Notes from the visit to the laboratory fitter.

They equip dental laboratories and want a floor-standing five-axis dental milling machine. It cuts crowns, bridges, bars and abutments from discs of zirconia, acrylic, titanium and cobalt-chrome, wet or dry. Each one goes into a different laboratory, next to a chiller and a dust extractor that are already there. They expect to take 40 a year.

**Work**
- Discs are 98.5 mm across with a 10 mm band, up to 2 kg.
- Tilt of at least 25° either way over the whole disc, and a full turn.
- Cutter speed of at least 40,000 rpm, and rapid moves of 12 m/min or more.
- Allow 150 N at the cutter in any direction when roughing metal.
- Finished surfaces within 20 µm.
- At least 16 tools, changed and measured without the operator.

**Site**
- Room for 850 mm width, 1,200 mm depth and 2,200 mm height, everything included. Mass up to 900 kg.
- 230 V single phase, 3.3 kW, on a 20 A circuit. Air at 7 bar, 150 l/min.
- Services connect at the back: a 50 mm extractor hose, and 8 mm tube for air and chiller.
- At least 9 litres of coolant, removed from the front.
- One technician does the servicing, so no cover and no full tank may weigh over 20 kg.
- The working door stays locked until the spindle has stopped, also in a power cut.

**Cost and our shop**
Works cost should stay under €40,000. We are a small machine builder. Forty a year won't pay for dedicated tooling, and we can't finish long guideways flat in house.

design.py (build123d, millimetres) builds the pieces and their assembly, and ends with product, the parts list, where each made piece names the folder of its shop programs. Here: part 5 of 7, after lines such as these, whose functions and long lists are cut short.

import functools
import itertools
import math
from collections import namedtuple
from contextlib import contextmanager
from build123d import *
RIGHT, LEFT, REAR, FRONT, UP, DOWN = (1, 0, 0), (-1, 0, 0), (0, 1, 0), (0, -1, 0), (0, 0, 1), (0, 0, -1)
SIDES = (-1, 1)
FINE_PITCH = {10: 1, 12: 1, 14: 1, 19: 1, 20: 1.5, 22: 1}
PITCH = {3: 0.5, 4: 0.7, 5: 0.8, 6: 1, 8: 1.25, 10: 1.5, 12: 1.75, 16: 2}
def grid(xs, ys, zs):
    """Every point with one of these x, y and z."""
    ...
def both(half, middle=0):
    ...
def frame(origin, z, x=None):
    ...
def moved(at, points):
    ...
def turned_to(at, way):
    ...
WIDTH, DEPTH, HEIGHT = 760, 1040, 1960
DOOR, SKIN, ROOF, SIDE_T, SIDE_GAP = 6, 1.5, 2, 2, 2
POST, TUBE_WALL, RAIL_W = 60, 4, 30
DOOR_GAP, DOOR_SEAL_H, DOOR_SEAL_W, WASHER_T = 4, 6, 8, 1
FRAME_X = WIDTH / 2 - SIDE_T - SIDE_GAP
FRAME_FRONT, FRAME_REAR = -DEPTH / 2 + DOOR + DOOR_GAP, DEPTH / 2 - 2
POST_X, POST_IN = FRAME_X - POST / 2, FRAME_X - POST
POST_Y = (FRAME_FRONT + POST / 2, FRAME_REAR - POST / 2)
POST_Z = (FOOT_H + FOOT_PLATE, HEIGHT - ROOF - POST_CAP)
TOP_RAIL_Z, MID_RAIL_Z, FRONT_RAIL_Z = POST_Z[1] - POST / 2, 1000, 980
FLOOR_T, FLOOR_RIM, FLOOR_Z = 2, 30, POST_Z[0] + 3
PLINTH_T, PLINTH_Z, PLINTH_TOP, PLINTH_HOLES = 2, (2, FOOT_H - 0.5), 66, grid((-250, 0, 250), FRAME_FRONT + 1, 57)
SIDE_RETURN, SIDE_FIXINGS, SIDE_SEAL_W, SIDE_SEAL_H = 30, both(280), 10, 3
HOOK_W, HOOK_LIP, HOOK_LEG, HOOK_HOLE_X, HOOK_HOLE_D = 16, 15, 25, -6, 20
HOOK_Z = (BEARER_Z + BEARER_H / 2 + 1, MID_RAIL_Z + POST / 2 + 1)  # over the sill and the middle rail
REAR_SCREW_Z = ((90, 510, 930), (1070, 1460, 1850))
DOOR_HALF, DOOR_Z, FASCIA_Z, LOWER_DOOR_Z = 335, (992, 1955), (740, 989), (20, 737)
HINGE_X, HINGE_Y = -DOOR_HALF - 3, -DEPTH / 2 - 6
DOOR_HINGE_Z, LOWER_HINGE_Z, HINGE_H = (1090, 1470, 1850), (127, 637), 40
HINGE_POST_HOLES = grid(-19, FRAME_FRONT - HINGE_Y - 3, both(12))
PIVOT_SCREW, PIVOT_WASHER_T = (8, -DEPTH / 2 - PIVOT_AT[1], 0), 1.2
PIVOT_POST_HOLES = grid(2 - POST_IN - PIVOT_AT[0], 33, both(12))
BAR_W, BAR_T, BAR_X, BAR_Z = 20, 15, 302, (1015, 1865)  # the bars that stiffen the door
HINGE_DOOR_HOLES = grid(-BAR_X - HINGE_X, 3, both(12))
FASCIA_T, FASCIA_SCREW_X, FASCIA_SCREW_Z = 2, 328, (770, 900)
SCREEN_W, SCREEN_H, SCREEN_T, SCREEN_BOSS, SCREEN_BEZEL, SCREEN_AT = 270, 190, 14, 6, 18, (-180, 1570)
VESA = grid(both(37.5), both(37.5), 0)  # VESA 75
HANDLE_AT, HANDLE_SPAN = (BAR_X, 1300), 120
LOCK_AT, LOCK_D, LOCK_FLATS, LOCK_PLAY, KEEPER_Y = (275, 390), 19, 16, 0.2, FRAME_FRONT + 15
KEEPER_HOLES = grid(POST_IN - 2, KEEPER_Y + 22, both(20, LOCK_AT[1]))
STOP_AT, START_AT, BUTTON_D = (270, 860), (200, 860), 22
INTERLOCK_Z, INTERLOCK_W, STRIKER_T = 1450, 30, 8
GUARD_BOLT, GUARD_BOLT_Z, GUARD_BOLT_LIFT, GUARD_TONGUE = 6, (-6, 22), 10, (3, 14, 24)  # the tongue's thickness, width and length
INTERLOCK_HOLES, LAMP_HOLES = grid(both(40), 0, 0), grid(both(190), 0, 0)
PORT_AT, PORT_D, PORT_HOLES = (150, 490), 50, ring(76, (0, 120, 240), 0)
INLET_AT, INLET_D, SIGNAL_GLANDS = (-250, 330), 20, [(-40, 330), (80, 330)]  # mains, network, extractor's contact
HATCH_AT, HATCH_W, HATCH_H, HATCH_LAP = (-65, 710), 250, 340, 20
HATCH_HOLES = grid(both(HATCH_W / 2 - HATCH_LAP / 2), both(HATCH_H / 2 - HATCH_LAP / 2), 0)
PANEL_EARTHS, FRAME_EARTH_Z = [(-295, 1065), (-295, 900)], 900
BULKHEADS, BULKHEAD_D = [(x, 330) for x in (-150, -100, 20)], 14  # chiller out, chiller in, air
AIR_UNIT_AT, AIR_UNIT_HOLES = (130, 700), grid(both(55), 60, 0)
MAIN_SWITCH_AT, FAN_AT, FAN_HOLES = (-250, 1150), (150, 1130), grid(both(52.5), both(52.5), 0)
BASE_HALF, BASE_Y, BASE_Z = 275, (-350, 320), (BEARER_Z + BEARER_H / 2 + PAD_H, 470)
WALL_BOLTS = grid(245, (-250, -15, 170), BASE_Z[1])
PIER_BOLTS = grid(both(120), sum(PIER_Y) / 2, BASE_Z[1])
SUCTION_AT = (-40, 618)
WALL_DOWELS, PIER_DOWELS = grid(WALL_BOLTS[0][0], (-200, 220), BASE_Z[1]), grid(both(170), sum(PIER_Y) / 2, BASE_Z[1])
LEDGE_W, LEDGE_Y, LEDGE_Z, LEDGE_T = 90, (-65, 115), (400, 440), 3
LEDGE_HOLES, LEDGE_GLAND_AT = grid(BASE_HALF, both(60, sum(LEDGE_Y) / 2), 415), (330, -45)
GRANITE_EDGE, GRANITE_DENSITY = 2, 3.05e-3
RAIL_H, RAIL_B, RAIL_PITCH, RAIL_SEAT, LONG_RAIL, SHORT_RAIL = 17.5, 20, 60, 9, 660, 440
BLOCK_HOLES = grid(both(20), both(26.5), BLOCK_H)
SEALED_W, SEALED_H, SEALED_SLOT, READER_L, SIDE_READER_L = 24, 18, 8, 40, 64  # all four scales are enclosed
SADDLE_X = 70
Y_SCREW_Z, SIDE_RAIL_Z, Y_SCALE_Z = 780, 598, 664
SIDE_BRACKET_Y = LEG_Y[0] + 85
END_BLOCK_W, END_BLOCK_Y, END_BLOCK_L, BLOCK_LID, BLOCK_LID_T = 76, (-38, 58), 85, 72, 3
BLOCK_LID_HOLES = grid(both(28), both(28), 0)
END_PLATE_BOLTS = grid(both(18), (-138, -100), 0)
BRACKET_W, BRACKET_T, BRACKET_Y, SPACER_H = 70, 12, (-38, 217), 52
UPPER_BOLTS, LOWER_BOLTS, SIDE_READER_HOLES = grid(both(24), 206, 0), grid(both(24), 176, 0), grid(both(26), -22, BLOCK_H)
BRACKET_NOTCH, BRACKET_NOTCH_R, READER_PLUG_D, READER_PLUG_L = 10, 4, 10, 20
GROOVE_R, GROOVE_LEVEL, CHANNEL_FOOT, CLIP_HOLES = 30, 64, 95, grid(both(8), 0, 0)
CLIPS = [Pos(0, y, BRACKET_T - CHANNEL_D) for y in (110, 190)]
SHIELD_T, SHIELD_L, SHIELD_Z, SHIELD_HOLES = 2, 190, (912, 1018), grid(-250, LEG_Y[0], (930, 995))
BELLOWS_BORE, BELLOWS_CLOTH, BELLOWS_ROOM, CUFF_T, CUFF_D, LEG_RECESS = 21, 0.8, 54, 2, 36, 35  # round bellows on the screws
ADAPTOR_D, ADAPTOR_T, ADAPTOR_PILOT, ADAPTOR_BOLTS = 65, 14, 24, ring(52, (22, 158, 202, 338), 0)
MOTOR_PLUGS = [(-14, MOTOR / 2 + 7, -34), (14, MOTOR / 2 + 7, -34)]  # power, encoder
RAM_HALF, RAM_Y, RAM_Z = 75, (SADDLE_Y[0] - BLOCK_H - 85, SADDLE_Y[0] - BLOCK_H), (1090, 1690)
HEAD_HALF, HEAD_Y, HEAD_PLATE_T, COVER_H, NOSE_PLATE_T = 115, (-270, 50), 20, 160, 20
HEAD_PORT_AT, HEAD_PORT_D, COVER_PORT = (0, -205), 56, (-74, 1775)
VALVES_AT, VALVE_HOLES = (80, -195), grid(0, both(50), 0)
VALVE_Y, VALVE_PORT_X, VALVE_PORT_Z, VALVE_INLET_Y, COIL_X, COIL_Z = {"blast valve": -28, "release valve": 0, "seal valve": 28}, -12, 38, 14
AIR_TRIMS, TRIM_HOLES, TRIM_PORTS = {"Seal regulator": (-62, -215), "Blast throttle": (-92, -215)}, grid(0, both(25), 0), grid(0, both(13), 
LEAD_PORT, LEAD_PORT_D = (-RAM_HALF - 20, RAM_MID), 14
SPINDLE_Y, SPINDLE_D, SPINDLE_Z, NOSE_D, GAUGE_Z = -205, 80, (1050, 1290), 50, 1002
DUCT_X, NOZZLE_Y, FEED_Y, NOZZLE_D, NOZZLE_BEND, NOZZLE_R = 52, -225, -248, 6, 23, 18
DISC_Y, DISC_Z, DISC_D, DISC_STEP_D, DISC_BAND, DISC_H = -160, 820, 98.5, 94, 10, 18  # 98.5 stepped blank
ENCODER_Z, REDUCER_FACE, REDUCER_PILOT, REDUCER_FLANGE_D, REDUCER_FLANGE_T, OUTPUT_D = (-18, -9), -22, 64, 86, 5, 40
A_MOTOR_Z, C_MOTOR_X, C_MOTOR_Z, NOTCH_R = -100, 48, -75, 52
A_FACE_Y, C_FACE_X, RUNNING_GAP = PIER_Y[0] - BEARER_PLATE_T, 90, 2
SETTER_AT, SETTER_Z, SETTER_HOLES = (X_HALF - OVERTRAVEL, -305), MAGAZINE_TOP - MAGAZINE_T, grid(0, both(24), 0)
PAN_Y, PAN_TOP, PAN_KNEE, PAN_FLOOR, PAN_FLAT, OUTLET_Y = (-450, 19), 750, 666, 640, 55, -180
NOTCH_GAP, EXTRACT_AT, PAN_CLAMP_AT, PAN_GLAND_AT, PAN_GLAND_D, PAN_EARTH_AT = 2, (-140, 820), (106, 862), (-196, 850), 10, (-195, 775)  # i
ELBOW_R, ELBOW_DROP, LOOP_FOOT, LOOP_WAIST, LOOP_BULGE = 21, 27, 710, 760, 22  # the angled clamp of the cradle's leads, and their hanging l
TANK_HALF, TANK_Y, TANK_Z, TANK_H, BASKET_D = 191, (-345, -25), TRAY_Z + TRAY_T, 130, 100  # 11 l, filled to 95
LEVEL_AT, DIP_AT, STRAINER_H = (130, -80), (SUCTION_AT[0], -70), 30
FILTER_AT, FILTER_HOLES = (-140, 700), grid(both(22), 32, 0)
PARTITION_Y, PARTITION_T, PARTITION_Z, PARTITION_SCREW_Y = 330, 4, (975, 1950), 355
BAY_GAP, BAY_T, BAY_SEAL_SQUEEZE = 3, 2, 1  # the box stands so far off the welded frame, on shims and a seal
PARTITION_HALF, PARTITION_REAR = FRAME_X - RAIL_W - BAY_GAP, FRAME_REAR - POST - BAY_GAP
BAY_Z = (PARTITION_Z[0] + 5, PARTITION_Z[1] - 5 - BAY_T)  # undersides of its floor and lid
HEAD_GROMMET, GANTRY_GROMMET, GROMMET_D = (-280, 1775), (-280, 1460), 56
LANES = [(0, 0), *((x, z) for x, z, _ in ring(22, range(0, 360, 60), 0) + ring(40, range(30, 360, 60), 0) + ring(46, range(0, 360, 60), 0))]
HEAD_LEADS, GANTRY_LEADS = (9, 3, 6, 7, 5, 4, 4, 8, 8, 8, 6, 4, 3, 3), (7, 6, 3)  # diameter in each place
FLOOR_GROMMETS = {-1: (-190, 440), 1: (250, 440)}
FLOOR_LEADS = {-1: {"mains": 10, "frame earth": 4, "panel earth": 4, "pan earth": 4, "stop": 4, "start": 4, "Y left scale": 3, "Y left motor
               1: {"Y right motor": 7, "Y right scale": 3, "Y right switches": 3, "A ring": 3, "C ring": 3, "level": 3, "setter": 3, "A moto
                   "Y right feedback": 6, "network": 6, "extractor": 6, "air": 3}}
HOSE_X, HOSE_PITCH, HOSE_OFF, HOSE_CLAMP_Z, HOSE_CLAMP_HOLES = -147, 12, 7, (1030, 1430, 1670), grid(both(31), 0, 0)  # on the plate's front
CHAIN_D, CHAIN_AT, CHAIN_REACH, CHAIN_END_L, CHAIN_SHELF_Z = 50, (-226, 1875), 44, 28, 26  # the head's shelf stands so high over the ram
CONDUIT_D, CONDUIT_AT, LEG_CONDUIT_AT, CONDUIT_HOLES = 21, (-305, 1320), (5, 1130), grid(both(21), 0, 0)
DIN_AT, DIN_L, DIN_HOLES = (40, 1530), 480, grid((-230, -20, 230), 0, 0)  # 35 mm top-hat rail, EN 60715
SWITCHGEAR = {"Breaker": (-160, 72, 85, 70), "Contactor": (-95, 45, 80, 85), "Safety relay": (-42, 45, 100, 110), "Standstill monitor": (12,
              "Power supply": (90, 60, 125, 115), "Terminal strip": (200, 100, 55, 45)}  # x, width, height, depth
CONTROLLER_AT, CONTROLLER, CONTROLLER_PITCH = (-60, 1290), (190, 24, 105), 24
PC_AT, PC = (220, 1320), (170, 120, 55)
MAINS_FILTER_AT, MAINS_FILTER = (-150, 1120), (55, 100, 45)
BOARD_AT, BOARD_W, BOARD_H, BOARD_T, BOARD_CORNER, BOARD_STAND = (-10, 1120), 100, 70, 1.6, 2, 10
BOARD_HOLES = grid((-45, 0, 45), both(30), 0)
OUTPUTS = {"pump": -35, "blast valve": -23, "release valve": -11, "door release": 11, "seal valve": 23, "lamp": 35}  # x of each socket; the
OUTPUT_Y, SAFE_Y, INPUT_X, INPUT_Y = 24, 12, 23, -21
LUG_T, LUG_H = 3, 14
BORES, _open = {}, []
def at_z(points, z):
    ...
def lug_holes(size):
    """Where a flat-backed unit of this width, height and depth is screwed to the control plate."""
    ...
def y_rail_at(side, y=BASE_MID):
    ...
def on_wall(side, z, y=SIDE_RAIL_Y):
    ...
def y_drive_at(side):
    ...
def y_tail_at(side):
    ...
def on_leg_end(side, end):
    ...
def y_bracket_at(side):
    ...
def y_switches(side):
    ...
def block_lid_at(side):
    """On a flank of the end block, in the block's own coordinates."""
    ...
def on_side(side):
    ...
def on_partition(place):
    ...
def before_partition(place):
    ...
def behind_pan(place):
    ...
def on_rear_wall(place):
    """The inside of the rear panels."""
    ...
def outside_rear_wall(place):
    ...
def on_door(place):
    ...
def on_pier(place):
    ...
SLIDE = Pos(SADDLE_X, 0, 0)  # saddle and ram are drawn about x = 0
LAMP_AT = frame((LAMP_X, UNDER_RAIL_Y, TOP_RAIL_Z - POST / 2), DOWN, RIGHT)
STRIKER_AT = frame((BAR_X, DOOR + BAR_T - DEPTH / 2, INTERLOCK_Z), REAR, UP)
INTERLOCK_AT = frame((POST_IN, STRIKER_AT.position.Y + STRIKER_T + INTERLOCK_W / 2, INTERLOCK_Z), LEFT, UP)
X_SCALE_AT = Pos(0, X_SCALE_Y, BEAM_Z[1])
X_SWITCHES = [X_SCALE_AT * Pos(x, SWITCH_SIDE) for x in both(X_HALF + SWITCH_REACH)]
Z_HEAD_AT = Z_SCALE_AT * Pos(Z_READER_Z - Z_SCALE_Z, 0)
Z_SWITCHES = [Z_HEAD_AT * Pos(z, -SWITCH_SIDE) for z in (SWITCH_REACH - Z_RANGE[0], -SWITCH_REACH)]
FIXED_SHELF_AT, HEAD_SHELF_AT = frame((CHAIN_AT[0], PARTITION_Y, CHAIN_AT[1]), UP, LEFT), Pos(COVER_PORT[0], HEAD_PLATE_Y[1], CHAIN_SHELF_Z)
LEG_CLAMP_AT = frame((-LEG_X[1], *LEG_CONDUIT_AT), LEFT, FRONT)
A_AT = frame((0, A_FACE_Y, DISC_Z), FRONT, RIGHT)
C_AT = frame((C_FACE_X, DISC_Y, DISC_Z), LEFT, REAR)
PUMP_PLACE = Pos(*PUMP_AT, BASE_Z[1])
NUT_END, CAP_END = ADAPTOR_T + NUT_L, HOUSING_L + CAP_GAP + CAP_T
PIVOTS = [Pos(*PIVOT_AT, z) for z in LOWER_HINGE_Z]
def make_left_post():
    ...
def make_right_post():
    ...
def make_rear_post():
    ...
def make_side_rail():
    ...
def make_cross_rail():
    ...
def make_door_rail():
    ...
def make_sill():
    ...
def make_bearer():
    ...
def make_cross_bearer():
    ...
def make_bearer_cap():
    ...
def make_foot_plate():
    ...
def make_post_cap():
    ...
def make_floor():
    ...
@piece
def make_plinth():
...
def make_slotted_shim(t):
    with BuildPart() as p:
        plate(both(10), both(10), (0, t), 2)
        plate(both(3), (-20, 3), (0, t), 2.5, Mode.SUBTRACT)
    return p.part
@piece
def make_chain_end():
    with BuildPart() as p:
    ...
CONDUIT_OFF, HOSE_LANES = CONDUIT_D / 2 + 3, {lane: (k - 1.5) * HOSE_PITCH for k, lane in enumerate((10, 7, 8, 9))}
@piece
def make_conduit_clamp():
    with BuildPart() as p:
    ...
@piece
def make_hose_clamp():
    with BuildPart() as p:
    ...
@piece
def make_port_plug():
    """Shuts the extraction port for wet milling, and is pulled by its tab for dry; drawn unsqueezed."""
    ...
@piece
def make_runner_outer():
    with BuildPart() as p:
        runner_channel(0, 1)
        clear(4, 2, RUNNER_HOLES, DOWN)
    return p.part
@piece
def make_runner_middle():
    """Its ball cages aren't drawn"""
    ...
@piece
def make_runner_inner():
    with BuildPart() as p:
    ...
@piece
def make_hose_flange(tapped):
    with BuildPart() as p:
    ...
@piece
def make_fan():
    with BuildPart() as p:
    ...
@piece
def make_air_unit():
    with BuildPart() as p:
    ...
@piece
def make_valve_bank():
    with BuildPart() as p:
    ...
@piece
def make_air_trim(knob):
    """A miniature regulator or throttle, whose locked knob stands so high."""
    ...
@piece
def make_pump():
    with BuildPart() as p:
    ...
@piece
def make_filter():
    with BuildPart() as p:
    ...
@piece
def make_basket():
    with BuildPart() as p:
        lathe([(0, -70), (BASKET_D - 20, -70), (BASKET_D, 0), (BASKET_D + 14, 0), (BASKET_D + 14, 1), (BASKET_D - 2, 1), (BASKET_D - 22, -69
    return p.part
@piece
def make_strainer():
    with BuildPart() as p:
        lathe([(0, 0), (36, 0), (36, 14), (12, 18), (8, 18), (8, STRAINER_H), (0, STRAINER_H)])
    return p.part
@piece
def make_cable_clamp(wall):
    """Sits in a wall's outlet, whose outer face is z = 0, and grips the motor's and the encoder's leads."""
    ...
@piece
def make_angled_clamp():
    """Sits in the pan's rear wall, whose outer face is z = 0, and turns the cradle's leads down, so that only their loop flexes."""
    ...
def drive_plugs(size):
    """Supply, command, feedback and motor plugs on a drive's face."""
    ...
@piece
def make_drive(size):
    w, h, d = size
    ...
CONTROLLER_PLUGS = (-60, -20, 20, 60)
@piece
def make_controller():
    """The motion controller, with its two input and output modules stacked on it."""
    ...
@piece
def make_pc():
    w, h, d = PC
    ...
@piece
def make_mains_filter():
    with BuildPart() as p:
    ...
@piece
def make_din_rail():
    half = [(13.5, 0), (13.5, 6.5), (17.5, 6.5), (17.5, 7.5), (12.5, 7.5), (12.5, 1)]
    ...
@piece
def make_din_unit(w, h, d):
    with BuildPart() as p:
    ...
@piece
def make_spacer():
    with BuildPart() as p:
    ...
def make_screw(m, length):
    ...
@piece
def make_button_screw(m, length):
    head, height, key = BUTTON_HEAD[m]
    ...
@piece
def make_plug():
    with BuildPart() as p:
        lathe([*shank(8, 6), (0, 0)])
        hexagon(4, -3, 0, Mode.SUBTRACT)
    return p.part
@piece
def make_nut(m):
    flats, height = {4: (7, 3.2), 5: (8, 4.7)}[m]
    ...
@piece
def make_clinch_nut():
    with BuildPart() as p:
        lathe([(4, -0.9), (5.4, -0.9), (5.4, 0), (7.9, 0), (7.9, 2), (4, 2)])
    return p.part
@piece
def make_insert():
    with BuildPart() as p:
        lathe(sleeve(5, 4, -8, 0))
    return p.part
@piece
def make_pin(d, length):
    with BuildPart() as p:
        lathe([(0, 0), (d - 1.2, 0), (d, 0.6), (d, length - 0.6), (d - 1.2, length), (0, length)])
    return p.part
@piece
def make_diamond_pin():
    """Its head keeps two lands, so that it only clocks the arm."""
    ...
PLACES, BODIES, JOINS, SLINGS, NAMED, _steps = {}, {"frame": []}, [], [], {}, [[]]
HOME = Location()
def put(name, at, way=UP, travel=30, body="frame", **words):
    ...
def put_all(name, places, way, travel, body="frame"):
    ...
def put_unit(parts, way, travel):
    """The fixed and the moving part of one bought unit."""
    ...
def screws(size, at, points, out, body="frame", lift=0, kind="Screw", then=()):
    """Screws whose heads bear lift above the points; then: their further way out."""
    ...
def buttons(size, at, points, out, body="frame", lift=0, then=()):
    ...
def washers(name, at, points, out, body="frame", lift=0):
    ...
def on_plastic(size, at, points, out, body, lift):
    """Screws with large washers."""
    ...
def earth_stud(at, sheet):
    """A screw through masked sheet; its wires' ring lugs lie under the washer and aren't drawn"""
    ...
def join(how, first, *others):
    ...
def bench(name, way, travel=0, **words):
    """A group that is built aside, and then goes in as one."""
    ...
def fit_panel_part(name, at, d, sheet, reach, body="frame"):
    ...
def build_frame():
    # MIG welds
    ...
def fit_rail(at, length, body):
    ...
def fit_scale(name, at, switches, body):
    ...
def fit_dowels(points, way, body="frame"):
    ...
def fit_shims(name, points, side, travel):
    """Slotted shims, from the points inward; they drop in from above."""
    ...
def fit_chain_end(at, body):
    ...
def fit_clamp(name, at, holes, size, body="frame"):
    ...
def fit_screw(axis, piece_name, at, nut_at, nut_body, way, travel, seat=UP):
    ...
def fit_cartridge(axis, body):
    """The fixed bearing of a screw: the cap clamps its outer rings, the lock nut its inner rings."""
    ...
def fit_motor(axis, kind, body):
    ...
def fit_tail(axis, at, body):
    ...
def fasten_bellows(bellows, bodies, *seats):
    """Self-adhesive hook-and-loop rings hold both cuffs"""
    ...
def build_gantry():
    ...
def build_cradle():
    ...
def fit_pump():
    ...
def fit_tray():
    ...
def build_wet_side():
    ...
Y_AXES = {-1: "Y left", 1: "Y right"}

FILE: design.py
def build_machine(pads):
    with bench("machine", UP, 1700):  # it hangs from hoist rings in the base
        base = put("Granite base", HOME)
        fit_dowels(WALL_DOWELS + mirrored(-1, WALL_DOWELS) + PIER_DOWELS, UP)
        for s in SIDES:
            put("Left wall" if s < 0 else "Right wall", HOME)
            screws("M12x180", HOME, at_z(mirrored(s, WALL_BOLTS), BASE_Z[0] + 14), DOWN)
            fit_rail(y_rail_at(s), LONG_RAIL, "frame")
            fit_rail(on_wall(s, SIDE_RAIL_Z), SHORT_RAIL, "frame")
            fit_scale("Scale", on_wall(s, Y_SCALE_Z), y_switches(s), "frame")
        put("Granite pier", HOME, UP, 240)
        screws("M12x180", HOME, at_z(PIER_BOLTS, BASE_Z[0] + 14), DOWN)
        fit_pump()
        fit_tray()
        build_cradle()
        build_wet_side()
        build_gantry()
        for s, axis in Y_AXES.items():
            out, at = (s, 0, 0), y_bracket_at(s)
            put("Side block", on_wall(s, SIDE_RAIL_Z, SIDE_BRACKET_Y), REAR, 220, "gantry")
            put("Bracket spacer", at, out, 20, "gantry")
            with bench(f"{axis} bracket", out, 40):
                put("Side bracket", at, body="gantry")
                head = on_wall(s, Y_SCALE_Z, SIDE_BRACKET_Y)
                put("Side read head", head, (-s, 0, 0), 20, "gantry")
                screws("M5x14", head, SIDE_READER_HOLES, UP, "gantry", BRACKET_T - 5.5)
                for clip in CLIPS:
                    put("Cable clip", at * clip, out, 10, "gantry")
                    buttons("M3x8", at * clip, CLIP_HOLES, UP, "gantry", 3)
            screws("M8x50", at, UPPER_BOLTS, UP, "gantry", BRACKET_T - 8.5)
            screws("M5x45", at, LOWER_BOLTS, UP, "gantry", BRACKET_T - 5.5)
            screws("M6x14", at, at_z(BLOCK_HOLES, 0), UP, "gantry", BRACKET_T - 6.5)
            fit_screw(axis, "Y", y_drive_at(s), on_leg_end(s, 0) * Pos(0, 0, ADAPTOR_T), "gantry", FRONT, 420)
            front = put("Front bellows", on_leg_end(s, 0) * Pos(0, 0, NUT_END), FRONT, 260)
            rear = put("Rear bellows", on_leg_end(s, 1) * Pos(0, 0, -LEG_RECESS), REAR, 200)
            NAMED["Y end", 1] = put("Rear end plate", y_drive_at(s), REAR, 60)
            with bench(f"{axis} end block", FRONT, 80):
                NAMED["Y end", 0] = put("End block", y_tail_at(s))
                for lid in (y_tail_at(s) * block_lid_at(flank) for flank in SIDES):
                    put("Block lid", lid, turned_to(lid, UP), 10)
                    screws("M4x10", lid, BLOCK_LID_HOLES, UP, lift=BLOCK_LID_T)
            for place in (y_drive_at(s), y_tail_at(s)):
                screws("M8x50", place, END_PLATE_BOLTS, DOWN, lift=-8.5)
            fit_cartridge(axis, "frame")
            fit_tail(axis, y_tail_at(s), "frame")
            fit_motor(axis, "Servo", "frame")
            fasten_bellows(front, ("frame", "gantry"), NAMED[axis]["nut"], NAMED[axis]["tail"])
            fasten_bellows(rear, ("frame", "gantry"), "Left leg-1" if s < 0 else "Right leg-1", NAMED[axis]["cap"])
        put("Splash shield", HOME, FRONT, 10, "gantry")
        buttons("M5x12", HOME, SHIELD_HOLES, FRONT, "gantry", SHIELD_T)
    join("rests", base, *pads)
    fit_motor("X", "Servo", "gantry")
    with bench("ledge", RIGHT, 110):
        put("Ledge", HOME)
        fit_panel_part("Ledge gland", frame((*LEDGE_GLAND_AT, LEDGE_Z[1] - LEDGE_T), DOWN), PAN_GLAND_D, LEDGE_T, 25)
    screws("M6x16", HOME, LEDGE_HOLES, RIGHT, lift=LEDGE_T)

def build_controls():
    with bench("control plate", UP, 1000):
        partition = put("Partition", HOME)
        floor, lid = put("Bay floor", Pos(0, 0, BAY_Z[0]), DOWN), put("Bay lid", Pos(0, 0, BAY_Z[1]), UP)
        join("weld", partition, floor, lid)  # stitched, and the seams sealed
        for s, name in zip(SIDES, ("Left floor entry", "Right floor entry")):
            join("press", floor, put(name, Pos(*FLOOR_GROMMETS[s], BAY_Z[0]), UP, 12))
        for name, (place, size) in zip(["Servo drive"] * 6 + ["Inverter", "Controller", "Computer", "Mains filter"], PLATE_UNITS):
            put(name, on_partition(place), REAR)
            buttons("M4x8", on_partition(place), lug_holes(size), UP, lift=LUG_T)
        rail = put("DIN rail", on_partition(DIN_AT), REAR)
        buttons("M4x6", on_partition(DIN_AT), DIN_HOLES, UP, lift=1)
        for name, (x, w, *_) in reversed(SWITCHGEAR.items()):
            join("clamp", rail, put(name, on_partition((x, DIN_AT[1])), [(DIN_AT[0] - DIN_L / 2 - x - w / 2 - 2, 0, 0), (0, 60, 0)]))
        board = on_partition(BOARD_AT)
        put_all("Spacer", [board * Pos(h) for h in BOARD_HOLES], REAR, 10)
        put("Output board", board * Pos(0, 0, BOARD_STAND), REAR)
        buttons("M3x6", board, BOARD_HOLES, UP, lift=BOARD_STAND + BOARD_T)
        earth_stud(on_partition(EARTH_AT), PARTITION_T)
        for name, place in (("Upper entry", HEAD_GROMMET), ("Lower entry", GANTRY_GROMMET)):
            join("press", partition, put(name, on_partition(place) * Pos(0, 0, -PARTITION_T), REAR, 12))
        join("glue", partition, put("Bay seal", HOME, REAR, 45))  # self-adhesive
        for z in HOSE_CLAMP_Z:
            fit_clamp("Hose clamp", before_partition((HOSE_X, z)), HOSE_CLAMP_HOLES, "M4x8")
        fit_clamp("Conduit clamp", before_partition(CONDUIT_AT), CONDUIT_HOLES, "M4x8")
        fit_chain_end(FIXED_SHELF_AT, "frame")
    for s in SIDES:
        fit_shims("Thick shim", grid(s * (PARTITION_HALF + BAY_GAP), PARTITION_SCREW_Y, (MID_RAIL_Z, TOP_RAIL_Z)), s, 45)
        for z, aside in ((MID_RAIL_Z, 80), (TOP_RAIL_Z, -80)):
            buttons("M4x12", HOME, [(s * PARTITION_HALF, PARTITION_SCREW_Y, z)], (-s, 0, 0), lift=PARTITION_T, then=[(-30 * s, 0, 0), (0, 0, aside), (0, 200, 0)])
    washers("Large washer M4", HOME, [FRAME_EARTH], FRONT)
    buttons("M4x6", HOME, [FRAME_EARTH], FRONT, lift=WASHER_T)
    NAMED["guard"] = put_unit([("Interlock", INTERLOCK_AT, "frame"), ("Guard bolt", INTERLOCK_AT, "guard bolt")], LEFT, 10)
    screws("M4x16", INTERLOCK_AT, INTERLOCK_HOLES, UP, lift=10, then=[(-20, 0, 0), (0, -80, 0)])
    put("Lamp", LAMP_AT, DOWN, 10)
    buttons("M4x8", LAMP_AT, LAMP_HOLES, UP, lift=3)


def hang_door():
    axes = [Pos(HINGE_X, HINGE_Y, z) for z in DOOR_HINGE_Z]
    with bench("door", FRONT, 60, aside={NAMED["guard"][1]: [0, 0, GUARD_BOLT_LIFT]}):
        put("Door", on_door((0, 0)), body="door")
        put("Hinge bar", on_door((-BAR_X, 0)) * Pos(0, 0, -DOOR), REAR, 10, "door")
        for at in axes:
            put_unit([("Hinge leaf", at, "frame"), ("Hinge flap", at, "door")], FRONT, 20)
            buttons("M4x20", at, HINGE_DOOR_HOLES, FRONT, "door")
        door_fittings()
    for at in axes:
        buttons("M4x8", at, HINGE_POST_HOLES, FRONT)


def door_fittings():
    put("Lock bar", on_door((BAR_X, 0)) * Pos(0, 0, -DOOR), REAR, 10, "door")
    put_all("Cross bar", [on_door((0, z)) * Pos(0, 0, -DOOR) for z in CROSS_BAR_Z], REAR, 20, "door")
    on_plastic("M4x16", on_door((0, 0)), BAR_HOLES, UP, "door", 0)
    put_unit([("Screen", on_door(SCREEN_AT), "door"), ("Display", on_door(SCREEN_AT), "door")], FRONT, 20)
    on_plastic("M4x14", on_door(SCREEN_AT), VESA, DOWN, "door", DOOR)
    put("Handle", on_door(HANDLE_AT), FRONT, 20, "door")
    buttons("M5x30", on_door(HANDLE_AT), HANDLE_HOLES, DOWN, "door", DOOR + BAR_T)
    put("Striker", STRIKER_AT, REAR, 10, "door")
    screws("M4x12", STRIKER_AT, STRIKER_HOLES, UP, "door", STRIKER_T - 4.5)


def hang_lower_door():
    with bench("lower door", FRONT, 60):
        put("Lower door", on_door((0, 0)), body="lower door")
        for at in PIVOTS:
            put_unit([("Pivot leaf", at, "frame"), ("Pivot flap", at, "lower door")], REAR, 20)
            washers("Door washer", at, [PIVOT_SCREW], FRONT, "lower door")
            screws("M5x8", at, [PIVOT_SCREW], FRONT, "lower door", PIVOT_WASHER_T, "Door screw")
        at = on_door(LOCK_AT)
        put("Lock", at, FRONT, 35, "lower door")
        put(f"Panel nut M{LOCK_D}", at * Pos(0, 0, -SKIN - 4), REAR, 25, "lower door")
        put("Lock cam", at, REAR, 35, "latch")
    for at in PIVOTS:
        buttons("M4x6", at, PIVOT_POST_HOLES, RIGHT, then=[(0, 60, 0), (-120, 0, 0)])


def hang_side_panel(side):
    at = on_side(side)
    join("glue", put("Side seal", at, (side, 0, 0), 10), "Left post-1" if side < 0 else "Right post-1")  # self-adhesive
    with bench(f"side panel {side + 2}", [(0, 0, HOOK_LIP), (60 * side, 0, 0)]):
        panel = put("Side panel", at)
        join("weld", panel, *put_all("Panel hook", [at * Pos(q) for q in grid(SIDE_FIXINGS, HOOK_Z, 0)], (-side, 0, 0), 10))  # TIG
    buttons("M4x8", at, grid(SIDE_FIXINGS, POST_Z[1], -RAIL_W / 2), REAR, lift=SIDE_T)


def close_cabinet():
    with bench("upper rear panel", REAR, 70):
        put("Upper rear panel", on_rear_wall((0, 0)))
        put("Fan", on_rear_wall(FAN_AT), FRONT)
        buttons("M4x10", on_rear_wall(FAN_AT), FAN_HOLES, DOWN, lift=SKIN)
        at = outside_rear_wall(MAIN_SWITCH_AT)
        switch = put("Main switch", at, FRONT, 25)
        put(f"Panel nut M{BUTTON_D}", at, REAR, 25)
        join("clamp", switch, put("Switch handle", at, REAR, 25))
        earth_stud(on_rear_wall(PANEL_EARTHS[0]), SKIN)
    with bench("lower rear panel", REAR, 80):
        panel = put("Lower rear panel", on_rear_wall((0, 0)))
        join("press", panel, *put_all("Clinch nut", [on_rear_wall(HATCH_AT) * Pos(h) for h in HATCH_HOLES], FRONT, 8))
        put("Hatch", outside_rear_wall(HATCH_AT), REAR, 10)
        buttons("M4x6", outside_rear_wall(HATCH_AT), HATCH_HOLES, UP, lift=SKIN)
        earth_stud(on_rear_wall(PANEL_EARTHS[1]), SKIN)
        put("Air unit", on_rear_wall(AIR_UNIT_AT), FRONT)
        buttons("M4x10", on_rear_wall(AIR_UNIT_AT), AIR_UNIT_HOLES, DOWN, lift=SKIN)
        put("Wall hose flange", on_rear_wall(PORT_AT), FRONT)
        outside = frame((PORT_AT[0], FRAME_REAR + SKIN, PORT_AT[1]), REAR, RIGHT)
        put("Outer hose flange", outside, REAR)  # takes the extractor's 50 hose
        buttons("M4x12", outside, PORT_HOLES, UP, lift=5)
        for name, place, d in [("Mains gland", INLET_AT, INLET_D)] + [("Signal gland", g, INLET_D) for g in SIGNAL_GLANDS] + [("Bulkhead union", b, BULKHEAD_D) for b in BULKHEADS]:
            fit_panel_part(name, outside_rear_wall(place), d, SKIN, 25)
    buttons("M4x6", HOME, grid(both(POST_X), FRAME_REAR, sum(REAR_SCREW_Z, ())), REAR, lift=SKIN)
    with bench("fascia", FRONT, 60):
        at = frame((0, FRAME_FRONT, 0), FRONT, RIGHT)
        put("Fascia", at)
        for name, place in (("Emergency stop", STOP_AT), ("Start button", START_AT)):
            seat = at * Pos(*place, FASCIA_T)
            join("clamp", fit_panel_part(name, seat, BUTTON_D, FASCIA_T, 45), put("Contact block", seat, REAR, 30))
    buttons("M4x6", at, grid(both(FASCIA_SCREW_X), FASCIA_SCREW_Z, FASCIA_T), UP)
    posts = ("Left post-1", "Right post-1")
    join("glue", put("Door seal", at, FRONT, 10), *posts)  # self-adhesive
    join("glue", put("Seal strip", at * Pos(DOOR_HALF - SIDE_SEAL_W / 2, 0), FRONT, 10), posts[1])  # the lower door's rim sinks 1 into it
    put("Plinth", HOME, FRONT, 70)
    buttons("M4x10", HOME, PLINTH_HOLES, FRONT, lift=PLINTH_T)
    put_all("Nut M4", [frame((x, y + FLOOR_T, z), REAR) for x, y, z in PLINTH_HOLES], [(0, 10, 0), (0, 0, 40), (0, -80, 0)], 0)
    hang_door()
    hang_lower_door()
    put("Keeper", Pos(POST_IN, KEEPER_Y, LOCK_AT[1]), [(0, 0, 60), (0, 60, 0), (100, 0, 0)])
    buttons("M4x6", HOME, KEEPER_HOLES, LEFT, then=[(0, 60, 0), (120, 0, 0)])
    for s in SIDES:
        hang_side_panel(s)
    put("Roof", Pos(0, 0, HEIGHT - ROOF))
    buttons("M6x10", HOME, grid(both(POST_X), POST_Y, HEIGHT), UP)


def lay_out():
    build_machine(build_frame())
    build_controls()
    close_cabinet()


# ---- Cables and hoses; their plugs and ring lugs aren't drawn
CABLES = []
WIRING_Y = 502  # the plane in which the wiring runs behind the control gear
POWER, SIGNAL, NETWORK, EARTH, HOSE = "grey rubber", "light grey rubber", "blue rubber", "#7cb342 rubber", "#c9d8e6 rubber"
GUARD = "dark grey plastic"  # the head's 3D energy chain (size 50, R 80, hoses and leads in a chamber each) and the gantry's corrugated conduit
SIDE_WAY = FRAME_X - 16  # between the machine and a side panel
Corner = namedtuple("Corner", "body at free")


def on(body, *points):
    return [Corner(body, Vector(p), False) for p in points]


def slack(body, point):
    """A point that a free loop passes through."""
    return [Corner(body, Vector(point), True)]


def cable(d, finish, *stretches):
    """Runs straight from corner to corner, and bends at five diameters where there is room."""
    corners = [c for stretch in stretches for c in stretch]
    corners = [c for k, c in enumerate(corners) if not k or (c.at - corners[k - 1].at).length > 1]
    legs = [b.at - a.at for a, b in zip(corners, corners[1:])]
    wants = [0, *(5 * d * math.tan(math.radians(a.get_angle(b)) / 2) for a, b in zip(legs, legs[1:])), 0]
    room = [min(1, 0.98 * leg.length / max(a + b, 1)) for leg, a, b in zip(legs, wants, wants[1:])]
    through = [(corners[0].body, corners[0].at, legs[0])]
    for k, (before, after) in enumerate(zip(legs, legs[1:]), 1):
        (body, at, free), cut = corners[k], wants[k] * min(room[k - 1], room[k])
        if free or cut < 1:
            through.append((body, at, before.normalized() + after.normalized()))
        else:
            through += [(body, at - before.normalized() * cut, before), (body, at + after.normalized() * cut, after)]
    through.append((corners[-1].body, corners[-1].at, legs[-1]))
    CABLES.append({"d": d, "finish": finish, "through": [[b, [round(v, 1) for v in p], [round(v, 3) for v in way.normalized()]] for b, p, way in through]})


def terminal(place, x, y, depth):
    return (on_partition(place) * Pos(x, y, depth)).position


def drive_plug(k, which):
    place, size = PLATE_UNITS[k]
    return terminal(place, *drive_plugs(size)[("supply", "command", "feedback", "motor").index(which)])


def gear(name, x=0, y=0):
    return terminal((SWITCHGEAR[name][0], DIN_AT[1]), x, y, SWITCHGEAR[name][3])


def control(row, column, x=0):
    return terminal(CONTROLLER_AT, CONTROLLER_PLUGS[column] + x, (row - 1) * CONTROLLER_PITCH, CONTROLLER[2] + 10)


def computer(socket):
    return terminal(PC_AT, 33 * socket - 60.5, -40, PC[2])


def board(x, y):
    return terminal(BOARD_AT, x, y, BOARD_STAND + BOARD_T)


def output(name):
    return board(OUTPUTS[name], OUTPUT_Y)


def out_of(plug):
    return on("frame", plug, (plug.X, WIRING_Y, plug.Z))


def link(d, finish, a, b):
    square = on("frame", (a.X, WIRING_Y, b.Z) if b.Z > a.Z else (b.X, WIRING_Y, a.Z)) if min(abs(a.X - b.X), abs(a.Z - b.Z)) > 8 * d else []
    cable(d, finish, out_of(a), square, out_of(b)[::-1])


def in_floor(lead, z):
    """A lead's place in the entries of the control box's floor."""
    side = next(s for s in SIDES if lead in FLOOR_LEADS[s])
    (x, y), (dx, dy) = FLOOR_GROMMETS[side], LANES[list(FLOOR_LEADS[side]).index(lead)]
    return x + dx, y + dy, z


def down(plug, lead, z=925):
    """From a plug out through the floor."""
    x = in_floor(lead, z)[0]
    across = on("frame", (x, WIRING_Y, plug.Z)) if abs(x - plug.X) > 50 else []
    return out_of(plug) + across + on("frame", in_floor(lead, 1045), in_floor(lead, z))


def in_entry(place, lane):
    return place[0] - LANES[lane][0], place[1] + LANES[lane][1]


def through_entry(plug, place, lane):
    x, z = in_entry(place, lane)
    return out_of(plug) + on("frame", (x, WIRING_Y, z), (x, PARTITION_Y - 3, z), (x, PARTITION_Y - 40 + LANES[lane][1] / 2, z))


def from_bay(plug, lane):
    """Out through the upper entry, and up beside the chain's shelf."""
    start = through_entry(plug, HEAD_GROMMET, lane)
    x, y, _ = start[-1].at
    return start + on("frame", (x - 12, y, CHAIN_AT[1] + 55))


def in_chain(lane=0):
    """The loop of the energy chain, 730 long, from its fixed end to the head's."""
    dx, dy = (0.7 * v for v in LANES[lane])
    (x0, y0, _), (x1, y1, _) = (moved(at, [(0, CHAIN_REACH, 0)])[0] for at in (FIXED_SHELF_AT, SLIDE * HEAD_SHELF_AT))
    return on("frame", (x0 - dx, y0 - dy, 1570)) + slack("gantry", ((x0 + x1) / 2 - dx, (y0 + y1) / 2, 1480 - dy)) + on("ram", (x1 - dx, y1 + dy, 1570))


def to_head(finish, start, lane, *inside, onward=()):
    """Through the energy chain, and on under the head's cover."""
    (port_x, port_z), loop = in_entry(COVER_PORT, lane), in_chain(lane)
    (x0, y0, _), (x1, y1, _) = loop[0].at, loop[-1].at
    points = [(port_x if u is None else u, v, port_z if w is None else w) for u, v, w in inside]
    cable(HEAD_LEADS[lane], finish, start, on("frame", (x0, y0, CHAIN_AT[1] + 55)), loop,
          on("ram", (x1, y1, port_z), (SADDLE_X + port_x, HEAD_Y[1] + 8, port_z), *moved(SLIDE, points)), onward)


def in_conduit(dx=0, dy=0):
    """The loop that hangs beside the left leg, from clamp to clamp."""
    (x0, y0, z0), (x1, y1, z1) = (moved(at, [(0, 0, CONDUIT_OFF)])[0] for at in (before_partition(CONDUIT_AT), LEG_CLAMP_AT))
    return (on("frame", (x0 + dx, y0 + dy, z0 + 15), (x0 + dx, y0 + dy, z0 - 10), (x0 + dx, y0 + dy, z0 - 40), (x1 - 4 + dx, y0 + dy, 1120)) + slack("gantry", (x1 - 6 + dx, (y0 + y1) / 2, 990 - dy))
            + on("gantry", (x1 + dx, y1 - dy, 1060), (x1 + dx, y1 - dy, z1 - 10), (x1 + dx, y1 - dy, z1 + 15)))


def to_gantry(finish, plug, lane, *onward):
    start, loop = through_entry(plug, GANTRY_GROMMET, lane), in_conduit(*((0, 4), (0, -4), (5, 0))[lane])
    (x0, y0, z0), (x1, y1, z1) = start[-1].at, loop[0].at
    cable(GANTRY_LEADS[lane], finish, start, on("frame", (x0, y0, z0 - 55), (x1, y1, z1 + 15)), loop, on("gantry", *onward))


def to_saddle(k, *onward):
    """Down through the head plate, and in a hanging bow to the saddle."""
    x, y = SADDLE_X + LEAD_PORT[0] + 3 * math.cos(k * math.pi / 2), LEAD_PORT[1] + 3 * math.sin(k * math.pi / 2)
    return on("ram", (x, y, RAM_Z[1] + 50), (x - 0.1, y, RAM_Z[1] - 30)) + slack("ram", (x - 14, y - 45, 1600)) + on("saddle", (x - 6, y, 1440), *onward)


def motor_leads(axis):
    """Power and encoder: each plug of a motor, its drive's plug, the lead's diameter and its colour."""
    return zip(map(Vector, moved(NAMED[axis]["motor_at"], MOTOR_PLUGS)), ("motor", "feedback"), (7, 6), (POWER, SIGNAL))


def wire_supply():
    x, z = INLET_AT
    switch = (outside_rear_wall(MAIN_SWITCH_AT) * Pos(0, 0, -SKIN - SWITCH_BODY[2] / 2 - 6)).position
    lug = Vector(0, 0, SWITCH_BODY[1] / 2)
    cable(10, "black rubber", on("frame", (x, FRAME_REAR + 30, z), (x, 450, z), (x, 450, 550), (x, 472, 650), (x, 472, 850), in_floor("mains", 930), in_floor("mains", 1020), (x, switch.Y, 1085), switch - lug))
    cable(9, POWER, on("frame", switch + lug, switch + 3 * lug, (x, WIRING_Y, 1300), (x, WIRING_Y, DIN_AT[1] - 15)), out_of(gear("Breaker", y=-15))[::-1])
    filter_in, filter_out = (terminal(MAINS_FILTER_AT, 0, y, MAINS_FILTER[2] + 10) for y in both(35))
    link(9, POWER, gear("Breaker", y=15), filter_in)
    link(9, POWER, filter_out, gear("Contactor", y=-15))
    link(5, POWER, filter_out + Vector(10, 0, 0), gear("Power supply", y=-15))
    link(9, POWER, gear("Contactor", y=15), gear("Terminal strip", 42))
    for k, d in enumerate([6] * 6 + [9]):  # six servo drives and the inverter
        link(d, POWER, gear("Terminal strip", 30 - 12 * k), drive_plug(k, "supply"))
        link(4, NETWORK, drive_plug(k - 1, "command") + Vector(0, 0, 6) if k else control(0, 1), drive_plug(k, "command") - Vector(0, 0, 6))
    for k, load in enumerate((control(0, 3), computer(0), board(0, INPUT_Y), gear("Safety relay", y=-15), gear("Standstill monitor", y=-15))):
        link(4, POWER, gear("Power supply", 24 - 12 * k, 15), load)
    link(5, NETWORK, control(0, 2), computer(1))
    for s in SIDES:
        link(4, SIGNAL, control(1, 3, 6 * s), board(s * INPUT_X, INPUT_Y))
    for dx, colour in ((0, "red rubber"), (4, "black rubber")):
        cable(2, colour, out_of(gear("Power supply", dx - 19, -15)), on("frame", (FAN_AT[0] - dx, 505, FAN_AT[1] + 110), (FAN_AT[0] - dx, 505, FAN_AT[1] + 60)))
    for k, ((x, z), plug, lead, finish) in enumerate(zip(SIGNAL_GLANDS, (computer(3), control(0, 0)), ("network", "extractor"), (NETWORK, SIGNAL))):
        trunk = 36 + 10 * k
        cable(6, finish, down(plug, lead), on("frame", (trunk, 440, 850), (trunk, 440, 420), (x, 450, z), (x, FRAME_REAR + 30, z)))


def wire_safety():
    relay, monitor = (functools.partial(gear, name) for name in ("Safety relay", "Standstill monitor"))
    link(4, SIGNAL, relay(18, 15), gear("Contactor", -12))  # its coil, and its mirror contact back
    link(4, SIGNAL, relay(18, -15), control(0, 0, 10))  # the order to stop
    for k in range(7):  # both torque-off channels of each drive and of the inverter
        link(4, SIGNAL, relay(12 - 5 * k, 20), drive_plug(k, "command") + Vector(5, 0, 0))
    for k in (2, 3, 4):  # +24 V for the brakes of Z, A and C, through each drive's brake contact into its motor cable
        link(4, POWER, relay(12 - 6 * k, 10), drive_plug(k, "motor") + Vector(6, 0, 8))
    link(4, POWER, relay(-18, -15), board(0, SAFE_Y))  # +24 V for pump, blast and tool release
    link(5, POWER, monitor(-15, 15), drive_plug(6, "motor") + Vector(6, 0, 8))  # the spindle's three phases
    link(3, SIGNAL, monitor(15, -15), control(0, 0, -10))
    link(4, POWER, output("door release"), monitor(-8, -5))
    link(4, POWER, monitor(0, 5), relay(-18, 0))  # on to the solenoid, in the interlock's cable
    link(4, POWER, output("release valve"), monitor(-15, -5))


def wire_earth():
    """From the mains lead to the partition's stud, and from there to the frame, both rear panels and the pan, which bonds the magazine."""
    def lug(at, angle):
        return (at * Rot(0, 0, angle) * Pos(5, 0, 0.5)).position

    def from_main(angle, y, lead=None):
        x, _, z = start = lug(on_partition(EARTH_AT), angle)
        return on("frame", start, (x, y, z)) + (on("frame", in_floor(lead, 1030), in_floor(lead, 930)) if lead else [])

    cable(4, EARTH, from_main(270, 400), on("frame", in_floor("mains", 1010)))
    x, y, z = FRAME_EARTH
    cable(4, EARTH, from_main(0, 410, "frame earth"), on("frame", (x + 5, 410, z), (x + 5, y, z)))
    for angle, place, lead in zip((90, 330), PANEL_EARTHS, (None, "panel earth")):
        end = lug(on_rear_wall(place), 0)
        cable(4, EARTH, from_main(angle, 430, lead), on("frame", (end.X, 470, end.Z), end))
    end = lug(behind_pan(PAN_EARTH_AT), 180)
    cable(4, EARTH, from_main(200, 390, "pan earth"), on("frame", (end.X, 380, end.Z), end))


def wire_axes():
    for k, axis in ((0, "Y left"), (5, "Y right")):
        for plug, which, d, finish in motor_leads(axis):
            cable(d, finish, down(drive_plug(k, which), f"{axis} {which}"), on("frame", (plug.X, 455, 875), (plug.X, 455, plug.Z), plug))
    for lane, (plug, which, _, finish) in enumerate(motor_leads("X")):
        x, y = -350 + 12 * lane, LEG_CONDUIT_AT[0]
        to_gantry(finish, drive_plug(1, which), lane, (x, y, 1215), (x, y, plug.Z + 10 - 10 * lane), (x, plug.Y, plug.Z + 10 - 10 * lane), plug)
    cable(CONDUIT_D, GUARD, in_conduit())
    for lane, (plug, which, _, finish) in zip((3, 2), motor_leads("Z")):
        x, y, z = plug - SLIDE.position
        to_head(finish, from_bay(drive_plug(2, which), lane), lane, (None, y, None), (x, y, None), (x, y, z))
    for plug, which, d, finish in motor_leads("A"):
        cable(d, finish, down(drive_plug(3, which), f"A {which}", plug.Z), on("frame", (plug.X, 330, plug.Z), plug))
    notch, z = NOTCH_R - 5, DISC_Z + PLUG_Y
    encoder = [(notch, 0, -15), (REDUCER_PILOT / 2, 0, -15)]
    cable(3, SIGNAL, down(control(2, 0, 8), "A ring", z), on("frame", (0, 320, z), (0, 180, z), (notch, 125, z), (notch, 70, DISC_Z), *moved(A_AT, encoder)))

    def to_cradle(plug, lead, x):
        """Through the clamp in the pan's rear wall, and in a loop that hangs free behind the cradle."""
        lane = x - C_FACE_X + C_MOTOR_Z
        fixed, level, y, far = PAN_CLAMP_AT[0] + lane, PAN_CLAMP_AT[1], PAN_Y[1] - ELBOW_R, x + LOOP_BULGE
        passing = 5.5 - 0.4 * lane  # the three lie one behind another where they cross
        loop = slack("frame", (fixed, y, LOOP_WAIST)) + slack("frame", ((fixed + far) / 2, passing, LOOP_FOOT)) + slack("cradle", (far, 14.5, LOOP_WAIST))
        return down(plug, lead, 880) + on("frame", (fixed, 330, level), (fixed, PAN_Y[1] + 0.5, level), (fixed, y, level)) + loop + on("cradle", (x, 14.5, z), (x, -8, z))

    for plug, which, d, finish in motor_leads("C"):
        cable(d, finish, to_cradle(drive_plug(4, which), f"C {which}", plug.X), on("cradle", plug))
    x = C_FACE_X - C_MOTOR_Z
    cable(3, SIGNAL, to_cradle(control(2, 1, 8), "C ring", x), on("cradle", (x, -55, z), *moved(C_AT, [(78, -38, -38), (70, -8, -38), (notch, 0, -38), *encoder])))


def switch_ends(at):
    return [(at * Pos(x, 0, 9)).position for x in both(15)]


def wire_scales():
    for s, axis in Y_AXES.items():
        v, side, y = GROOVE_LEVEL, s * SIDE_WAY, SIDE_BRACKET_Y + 60
        groove = moved(y_bracket_at(s), [(0, BRACKET_Y[1] + 60, 8.5), (0, v + 17.5, 8.5), (-17.5, v, 8.5), (-75, v, 8.5), (-75, v - 20, -10), (-SIDE_READER_L / 2 - READER_PLUG_L, v - 20, -10)])
        (u, w), lying = LEDGE_GLAND_AT, LEDGE_Z[1] + 1.5
        hanging = on("frame", (side, 300, 935), (side, 300, 860)) + slack("gantry", (side, 190, 620))
        rolling = on("frame", (side, 400, 385), (u, w, 385), (u, w, lying + 32), (u, w + 30, lying + 32), (u, w + 70, lying), (u, LEDGE_Y[1] + 60, lying)) + slack("gantry", (side - 10, 220, 570))
        cable(3, SIGNAL, down(control(2, 2, 6 * s), f"{axis} scale", 935), on("frame", (side, 400, 935)), hanging if s < 0 else rolling, on("gantry", (side, y, 760), (side, y, groove[0][2]), *groove))
        (first_front, first_rear), (_, second_rear) = (switch_ends(at)[::s] for at in y_switches(s))
        cable(3, SIGNAL, down(control(1, 0, 6 * s), f"{axis} switches"), on("frame", (s * 317, 420, 880), (s * 317, 420, first_rear.Z), (s * 317, 280, first_rear.Z), first_rear + Vector(0, 40, 0), first_rear))
        cable(3, SIGNAL, on("frame", first_front, second_rear))
    (start, left), (right, _) = (switch_ends(at) for at in X_SWITCHES)
    to_gantry(SIGNAL, control(1, 1, -6), 2, (-310, LEG_CONDUIT_AT[0] - 5, 1250), (-310, LEG_CONDUIT_AT[0] - 5, start.Z), (-260, start.Y, start.Z), start)
    cable(3, SIGNAL, on("gantry", left, right))
    (upper, start), (_, lower) = (switch_ends(at) for at in Z_SWITCHES)
    x, y = LEAD_PORT
    to_head(SIGNAL, from_bay(control(1, 1, 6), 1), 1, (None, y + 30, None), (x, y - 3, RAM_Z[1] + 50), (x, y - 3, 1670), (start.X, start.Y, 1630), tuple(start))
    cable(3, SIGNAL, on("ram", *moved(SLIDE, [upper, lower])))

    x_head, z_head = (SLIDE * X_SCALE_AT * Pos(-READER_L / 2, 0, 25)).position, (SLIDE * Z_HEAD_AT * Pos(READER_L / 2, 0, 25)).position
    to_x = [(z_head.X, y + 40, 1400), (SADDLE_X - 80, 10, 1400), (SADDLE_X - 60, x_head.Y, 1400), (SADDLE_X - 60, x_head.Y, x_head.Z), x_head]
    for k, (lane, onward) in enumerate(((12, to_x), (13, [z_head + Vector(0, 0, 30), z_head]))):
        to_head(SIGNAL, from_bay(control(2, 3, 12 * k - 6), lane), lane, (None, y + 30, None), onward=to_saddle(k, *onward))
    outlet = Vector(moved(SLIDE * Pos(*AIR_TRIMS["Seal regulator"], RAM_Z[1] + HEAD_PLATE_T), TRIM_PORTS)[1])
    aside = Vector(0, 8, 0)  # purge air enters the X and Z scales at their read heads
    cable(4, HOSE, on("ram", outlet, outlet + Vector(0, 0, 30)), to_saddle(2, z_head + aside + Vector(0, 0, 30), z_head + aside))
    cable(4, HOSE, on("saddle", (z_head.X, z_head.Y + aside.Y, 1405), *(Vector(q) + aside + Vector(0, 0, 5) for q in to_x[:3]), *(Vector(q) + aside for q in to_x[3:])))

def wire_head():
    ports = {name: (x, SPINDLE_Y + y, SPINDLE_Z[1]) for name, (x, y, _) in SPINDLE_PORTS.items()}
    unions = [on("frame", (x, FRAME_REAR + 26, z), (x, 440 - 12 * k, z)) for k, (x, z) in enumerate(BULKHEADS)]
    valves = Vector(*VALVES_AT, RAM_Z[1] + HEAD_PLATE_T)
    regulator, throttle = (moved(Pos(*place, valves.Z), TRIM_PORTS) for place in AIR_TRIMS.values())

    def rising(lane, y, z):
        """Under the control box, and up its front."""
        x, front = HOSE_X + HOSE_LANES[lane], PARTITION_Y - HOSE_OFF
        return on("frame", (x, y, z), (x, y, 900), (x, front, 950), (x, front, CHAIN_AT[1] + 55))

    def to_spindle(finish, start, lane, port):
        to_head(finish, start, lane, (None, -110, None), (*ports[port][:2], None), ports[port])

    def to_duct(s, z):
        return [(7 * s, SPINDLE_Y, z), (7 * s, SPINDLE_Y, 1600), (28 * s, FEED_Y, 1450), (s * DUCT_X, FEED_Y, 1330), (s * DUCT_X, FEED_Y, RAM_Z[0] + 18)]

    def jumper(d, start, z, *onward):
        cable(d, HOSE, on("ram", *moved(SLIDE, [start, (*start[:2], z), (*onward[0][:2], z), *onward])))

    def valve(name):
        return tuple(valves + Vector(VALVE_PORT_X, VALVE_Y[name], VALVE_PORT_Z))

    loop = in_chain()
    cable(CHAIN_D, GUARD, on("frame", (loop[0].at.X, loop[0].at.Y, CHAIN_AT[1] - CHAIN_END_L)), loop, on("ram", (loop[-1].at.X, loop[-1].at.Y, RAM_Z[1] + CHAIN_SHELF_Z - CHAIN_END_L)))
    to_spindle(POWER, from_bay(drive_plug(6, "motor"), 0), 0, "power")
    to_spindle(SIGNAL, from_bay(drive_plug(6, "feedback"), 4), 4, "sensors")
    for k, port in enumerate(("water in", "water out")):
        to_spindle(HOSE, unions[k] + rising(7 + k, 400 - 12 * k, 450), 7 + k, port)
    air_in, air_out = moved(on_rear_wall(AIR_UNIT_AT), [(-65, 50, 28), (65, 50, 28)])
    cable(8, HOSE, unions[2], on("frame", (BULKHEADS[2][0], 416, 600), (BULKHEADS[2][0], air_in[1], air_in[2]), air_in))
    feed = on("frame", air_out, (222, air_out[1], air_out[2]), (222, air_out[1], 840), (150, 400, 840)) + rising(9, 400, 840)
    x, y, z = valves + Vector(VALVE_PORT_X, VALVE_INLET_Y, VALVE_PORT_Z)
    to_head(HOSE, feed, 9, (None, -85, None), (x, -120, 1830), (x, y, 1830), (x, y, z))
    for lane, name, over in zip((5, 6, 11), VALVE_Y, (1812, 1804, 1796)):
        x, y, z = valves + Vector(COIL_X, VALVE_Y[name], COIL_Z)
        plug = gear("Standstill monitor", -15, 5) if name == "release valve" else output(name)
        to_head(SIGNAL, from_bay(plug, lane), lane, (None, -70, None), (x, -110, over), (x, y, over), (x, y, z))
    jumper(4, valve("seal valve"), 1780, regulator[0])
    jumper(4, regulator[1], 1772, ports["seal valve"])
    jumper(6, valve("release valve"), 1790, ports["release valve"])
    jumper(6, valve("blast valve"), 1822, throttle[0])
    jumper(6, throttle[1], 1812, *to_duct(1, 1812))

    filter_in, filter_out = moved(on_pier(FILTER_AT), [(-40, 0, 40), (40, 0, 40)])
    feed = on("frame", filter_out, (-203, filter_out[1], filter_out[2]), (-200, 300, filter_out[2] + 20))
    to_head(HOSE, feed + rising(10, 375, filter_out[2] + 50), 10, (None, -110, None), *to_duct(-1, in_entry(COVER_PORT, 10)[1]))
    pump_in, pump_out = moved(PUMP_PLACE, [(62, -46, 46), (62, 46, 46)])
    x, z = SUCTION_AT
    cable(8, HOSE, on("tank", (*DIP_AT, TANK_Z + SKIN + STRAINER_H), (*DIP_AT, TANK_Z + TANK_H), (*DIP_AT, z + 14), (x - 50, 8, z + 4), (-170, 8, z - 20)), slack("frame", (-150, 8, 490)),  # the loop pays out with the tank
          on("frame", (x, 5, 510), (x, 0, z + 4), (x, 165, z + 4), (x, 165, pump_in[2]), pump_in))
    cable(8, HOSE, on("frame", pump_out, (pump_out[0], 340, pump_out[2]), (pump_out[0], 340, 620), (-55, filter_in[1], filter_in[2]), filter_in))
    x, z = EXTRACT_AT
    cable(PORT_D, "light grey rubber", on("frame", (x, PAN_Y[1] + SKIN + 30, z), (x, 300, z), (40, 330, 690), (PORT_AT[0], 370, PORT_AT[1]), (PORT_AT[0], FRAME_REAR - 30, PORT_AT[1])))


def wire_cabinet():
    motor = (PUMP_PLACE * Pos(-75, 0, 46)).position
    cable(5, POWER, down(output("pump"), "pump", 600), on("frame", (-200, 380, 600), (-200, motor.Y, 600), (-200, motor.Y, motor.Z), motor))
    x, z = SUCTION_AT
    cable(3, SIGNAL, down(control(1, 2, -10), "level", 900), on("frame", (190, 400, 850), (190, 200, 640), (x + 8, 145, z - 4), (x + 8, 8, z - 4), (x + 8, 8, 510)), slack("frame", (70, 8, 490)),
          on("tank", (170, 8, 560), (170, 8, z + 8), (*LEVEL_AT, z + 8), (*LEVEL_AT, TANK_Z + TANK_H + SKIN + 6)))
    x, z = PAN_GLAND_AT
    cable(3, SIGNAL, down(control(1, 2), "setter", 890), on("frame", (x, 400, z), (x, 5, z), (x, -10, z), (-205, -10, z - 60), (-205, -10, 672), (-100, -10, 652), (-100, -280, 652), (60, SETTER_AT[1], 649), (*SETTER_AT, 700), (*SETTER_AT, SETTER_Z)))
    switch = (on_rear_wall(AIR_UNIT_AT) * Pos(30, 105, 28)).position
    cable(3, SIGNAL, down(control(1, 2, 10), "air"), on("frame", switch + Vector(0, 0, 40), switch))
    side, y = -SIDE_WAY, FRAME_FRONT - FASCIA_T + 14 + CONTACT_BLOCK[2] / 2
    for k, (lead, (x, z)) in enumerate((("stop", STOP_AT), ("start", START_AT))):
        level = 927 - 8 * k
        cable(4, SIGNAL, down(gear("Safety relay", 10, -8 * k), lead, level),
              on("frame", (side - 7, 410, level), (side - 7, -430, level), (-290, -430, level), (-290, y, level), (x, y, level), (x, y, z + CONTACT_BLOCK[1] / 2)))

    def along_top(plug, lane, z):
        start = through_entry(plug, HEAD_GROMMET, lane)
        return start + on("frame", (side, start[-1].at.Y - 40, z), (side, -430, z))

    lock = (INTERLOCK_AT * Pos(50, 0, 15)).position
    cable(6, SIGNAL, along_top(gear("Safety relay", -8, 0), 7, 1872), on("frame", (lock.X, -430, 1872), (lock.X, lock.Y + 10, 1780), (lock.X, lock.Y, 1600), lock))
    lamp = (LAMP_AT * Pos(-180, 0, 10)).position
    cable(4, POWER, along_top(output("lamp"), 8, 1880), on("frame", (-290, -430, lamp.Z), (-290, lamp.Y, lamp.Z), lamp))
    x, z = SCREEN_AT
    cable(5, SIGNAL, along_top(computer(2), 9, 1860), on("frame", (-295, -430, 1860), (-295, -465, 1780), (-295, -465, 1660)), slack("door", (-270, -480, z - 130)),
          on("door", (x - 30, -490, z - 40), (x, -490, z), (x, -DEPTH / 2, z)))


def lay_cables():
    wire_supply()
    wire_safety()
    wire_earth()
    wire_axes()
    wire_scales()
    wire_head()
    wire_cabinet()
    return CABLES

LIGHT_GREY = "#e2e4e6 paint"  # RAL 7047 powder coat
GUIDE = "profile rail linear guide, size 20, preloaded, black chromed, with double wipers and lubricating units"
RUNNER = "full-extension ball-bearing slide 350, 53 x 19, 90 kg a pair, with hold-in detent and out-stop"
PIVOT = "concealed cabinet hinge 40 for sheet doors, opening 125 degrees"
GUARD_LOCK = "guard-locking door switch, 24 V 6 W, locked by spring and freed by solenoid, 2000 N, two channels, monitored bolt, key release"
SMALL_SERVO = "AC servo motor 230 V 200 W, 0.64 N m, 20-bit absolute encoder, 24 V spring brake"


def made(folder, material, finish):
    return {"folder": folder, "material": material, "finish": finish}


def bought(part, name, material, finish, grams, **words):
    threads = [{"male": "stud" in b.kind, "d": b.d, "pitch": (FINE_PITCH if "fine" in b.kind else PITCH)[b.d], "from": list(b.at), "to": list(Vector(b.at) - Vector(b.out) * b.depth)}
               for b in BORES[id(part)] if "tap" in b.kind or "stud" in b.kind]
    return {"bought": name, "material": material, "finish": finish, "grams": grams, **({"threads": threads} if threads else {}), **words}


def granite(part, name):
    return bought(part, f"lapped black granite {name} with bonded inserts", "granite", "#565b59 stone", round(part.volume * GRANITE_DENSITY))


def spin(name, on, at):
    return {"name": name, "type": "hinge", "on": on, "moves": name, "at": list(at.position), "axis": turned_to(at, UP)}


if __name__ == "__main__":
    lay_out()
    assembly = Compound(children=[
        *[at * make_floor() for at in PLACES["Floor"]],  # Floor
        *[at * make_left_post() for at in PLACES["Left post"]],  # Left post
        *[at * make_foot_plate() for at in PLACES["Foot plate"]],  # Foot plate
        *[at * make_post_cap() for at in PLACES["Post cap"]],  # Post cap
        *[at * make_rear_post() for at in PLACES["Rear post"]],  # Rear post
        *[at * make_right_post() for at in PLACES["Right post"]],  # Right post
        *[at * make_sill() for at in PLACES["Sill"]],  # Sill
        *[at * make_bearer() for at in PLACES["Bearer"]],  # Bearer
        *[at * make_bearer_cap() for at in PLACES["Bearer cap"]],  # Bearer cap
        *[at * make_side_rail() for at in PLACES["Side rail"]],  # Side rail
        *[at * make_cross_bearer() for at in PLACES["Cross bearer"]],  # Cross bearer
        *[at * make_door_rail() for at in PLACES["Door rail"]],  # Door rail
        *[at * make_cross_rail() for at in PLACES["Cross rail"]],  # Cross rail
        *[at * make_foot() for at in PLACES["Levelling foot"]],  # Levelling foot
        *[at * make_pad() for at in PLACES["Damping pad"]],  # Damping pad
        *[at * make_granite_base() for at in PLACES["Granite base"]],  # Granite base
        *[at * make_granite_wall(-1) for at in PLACES["Left wall"]],  # Left wall
        *[at * make_screw(12, 180) for at in PLACES["Screw M12x180"]],  # Screw M12x180
        *[at * make_rail(LONG_RAIL) for at in PLACES["Long rail"]],  # Long rail
        *[at * make_screw(5, 20) for at in PLACES["Screw M5x20"]],  # Screw M5x20
        *[at * make_rail(SHORT_RAIL) for at in PLACES["Short rail"]],  # Short rail
        *[at * make_rail_cap() for at in PLACES["Rail cap"]],  # Rail cap
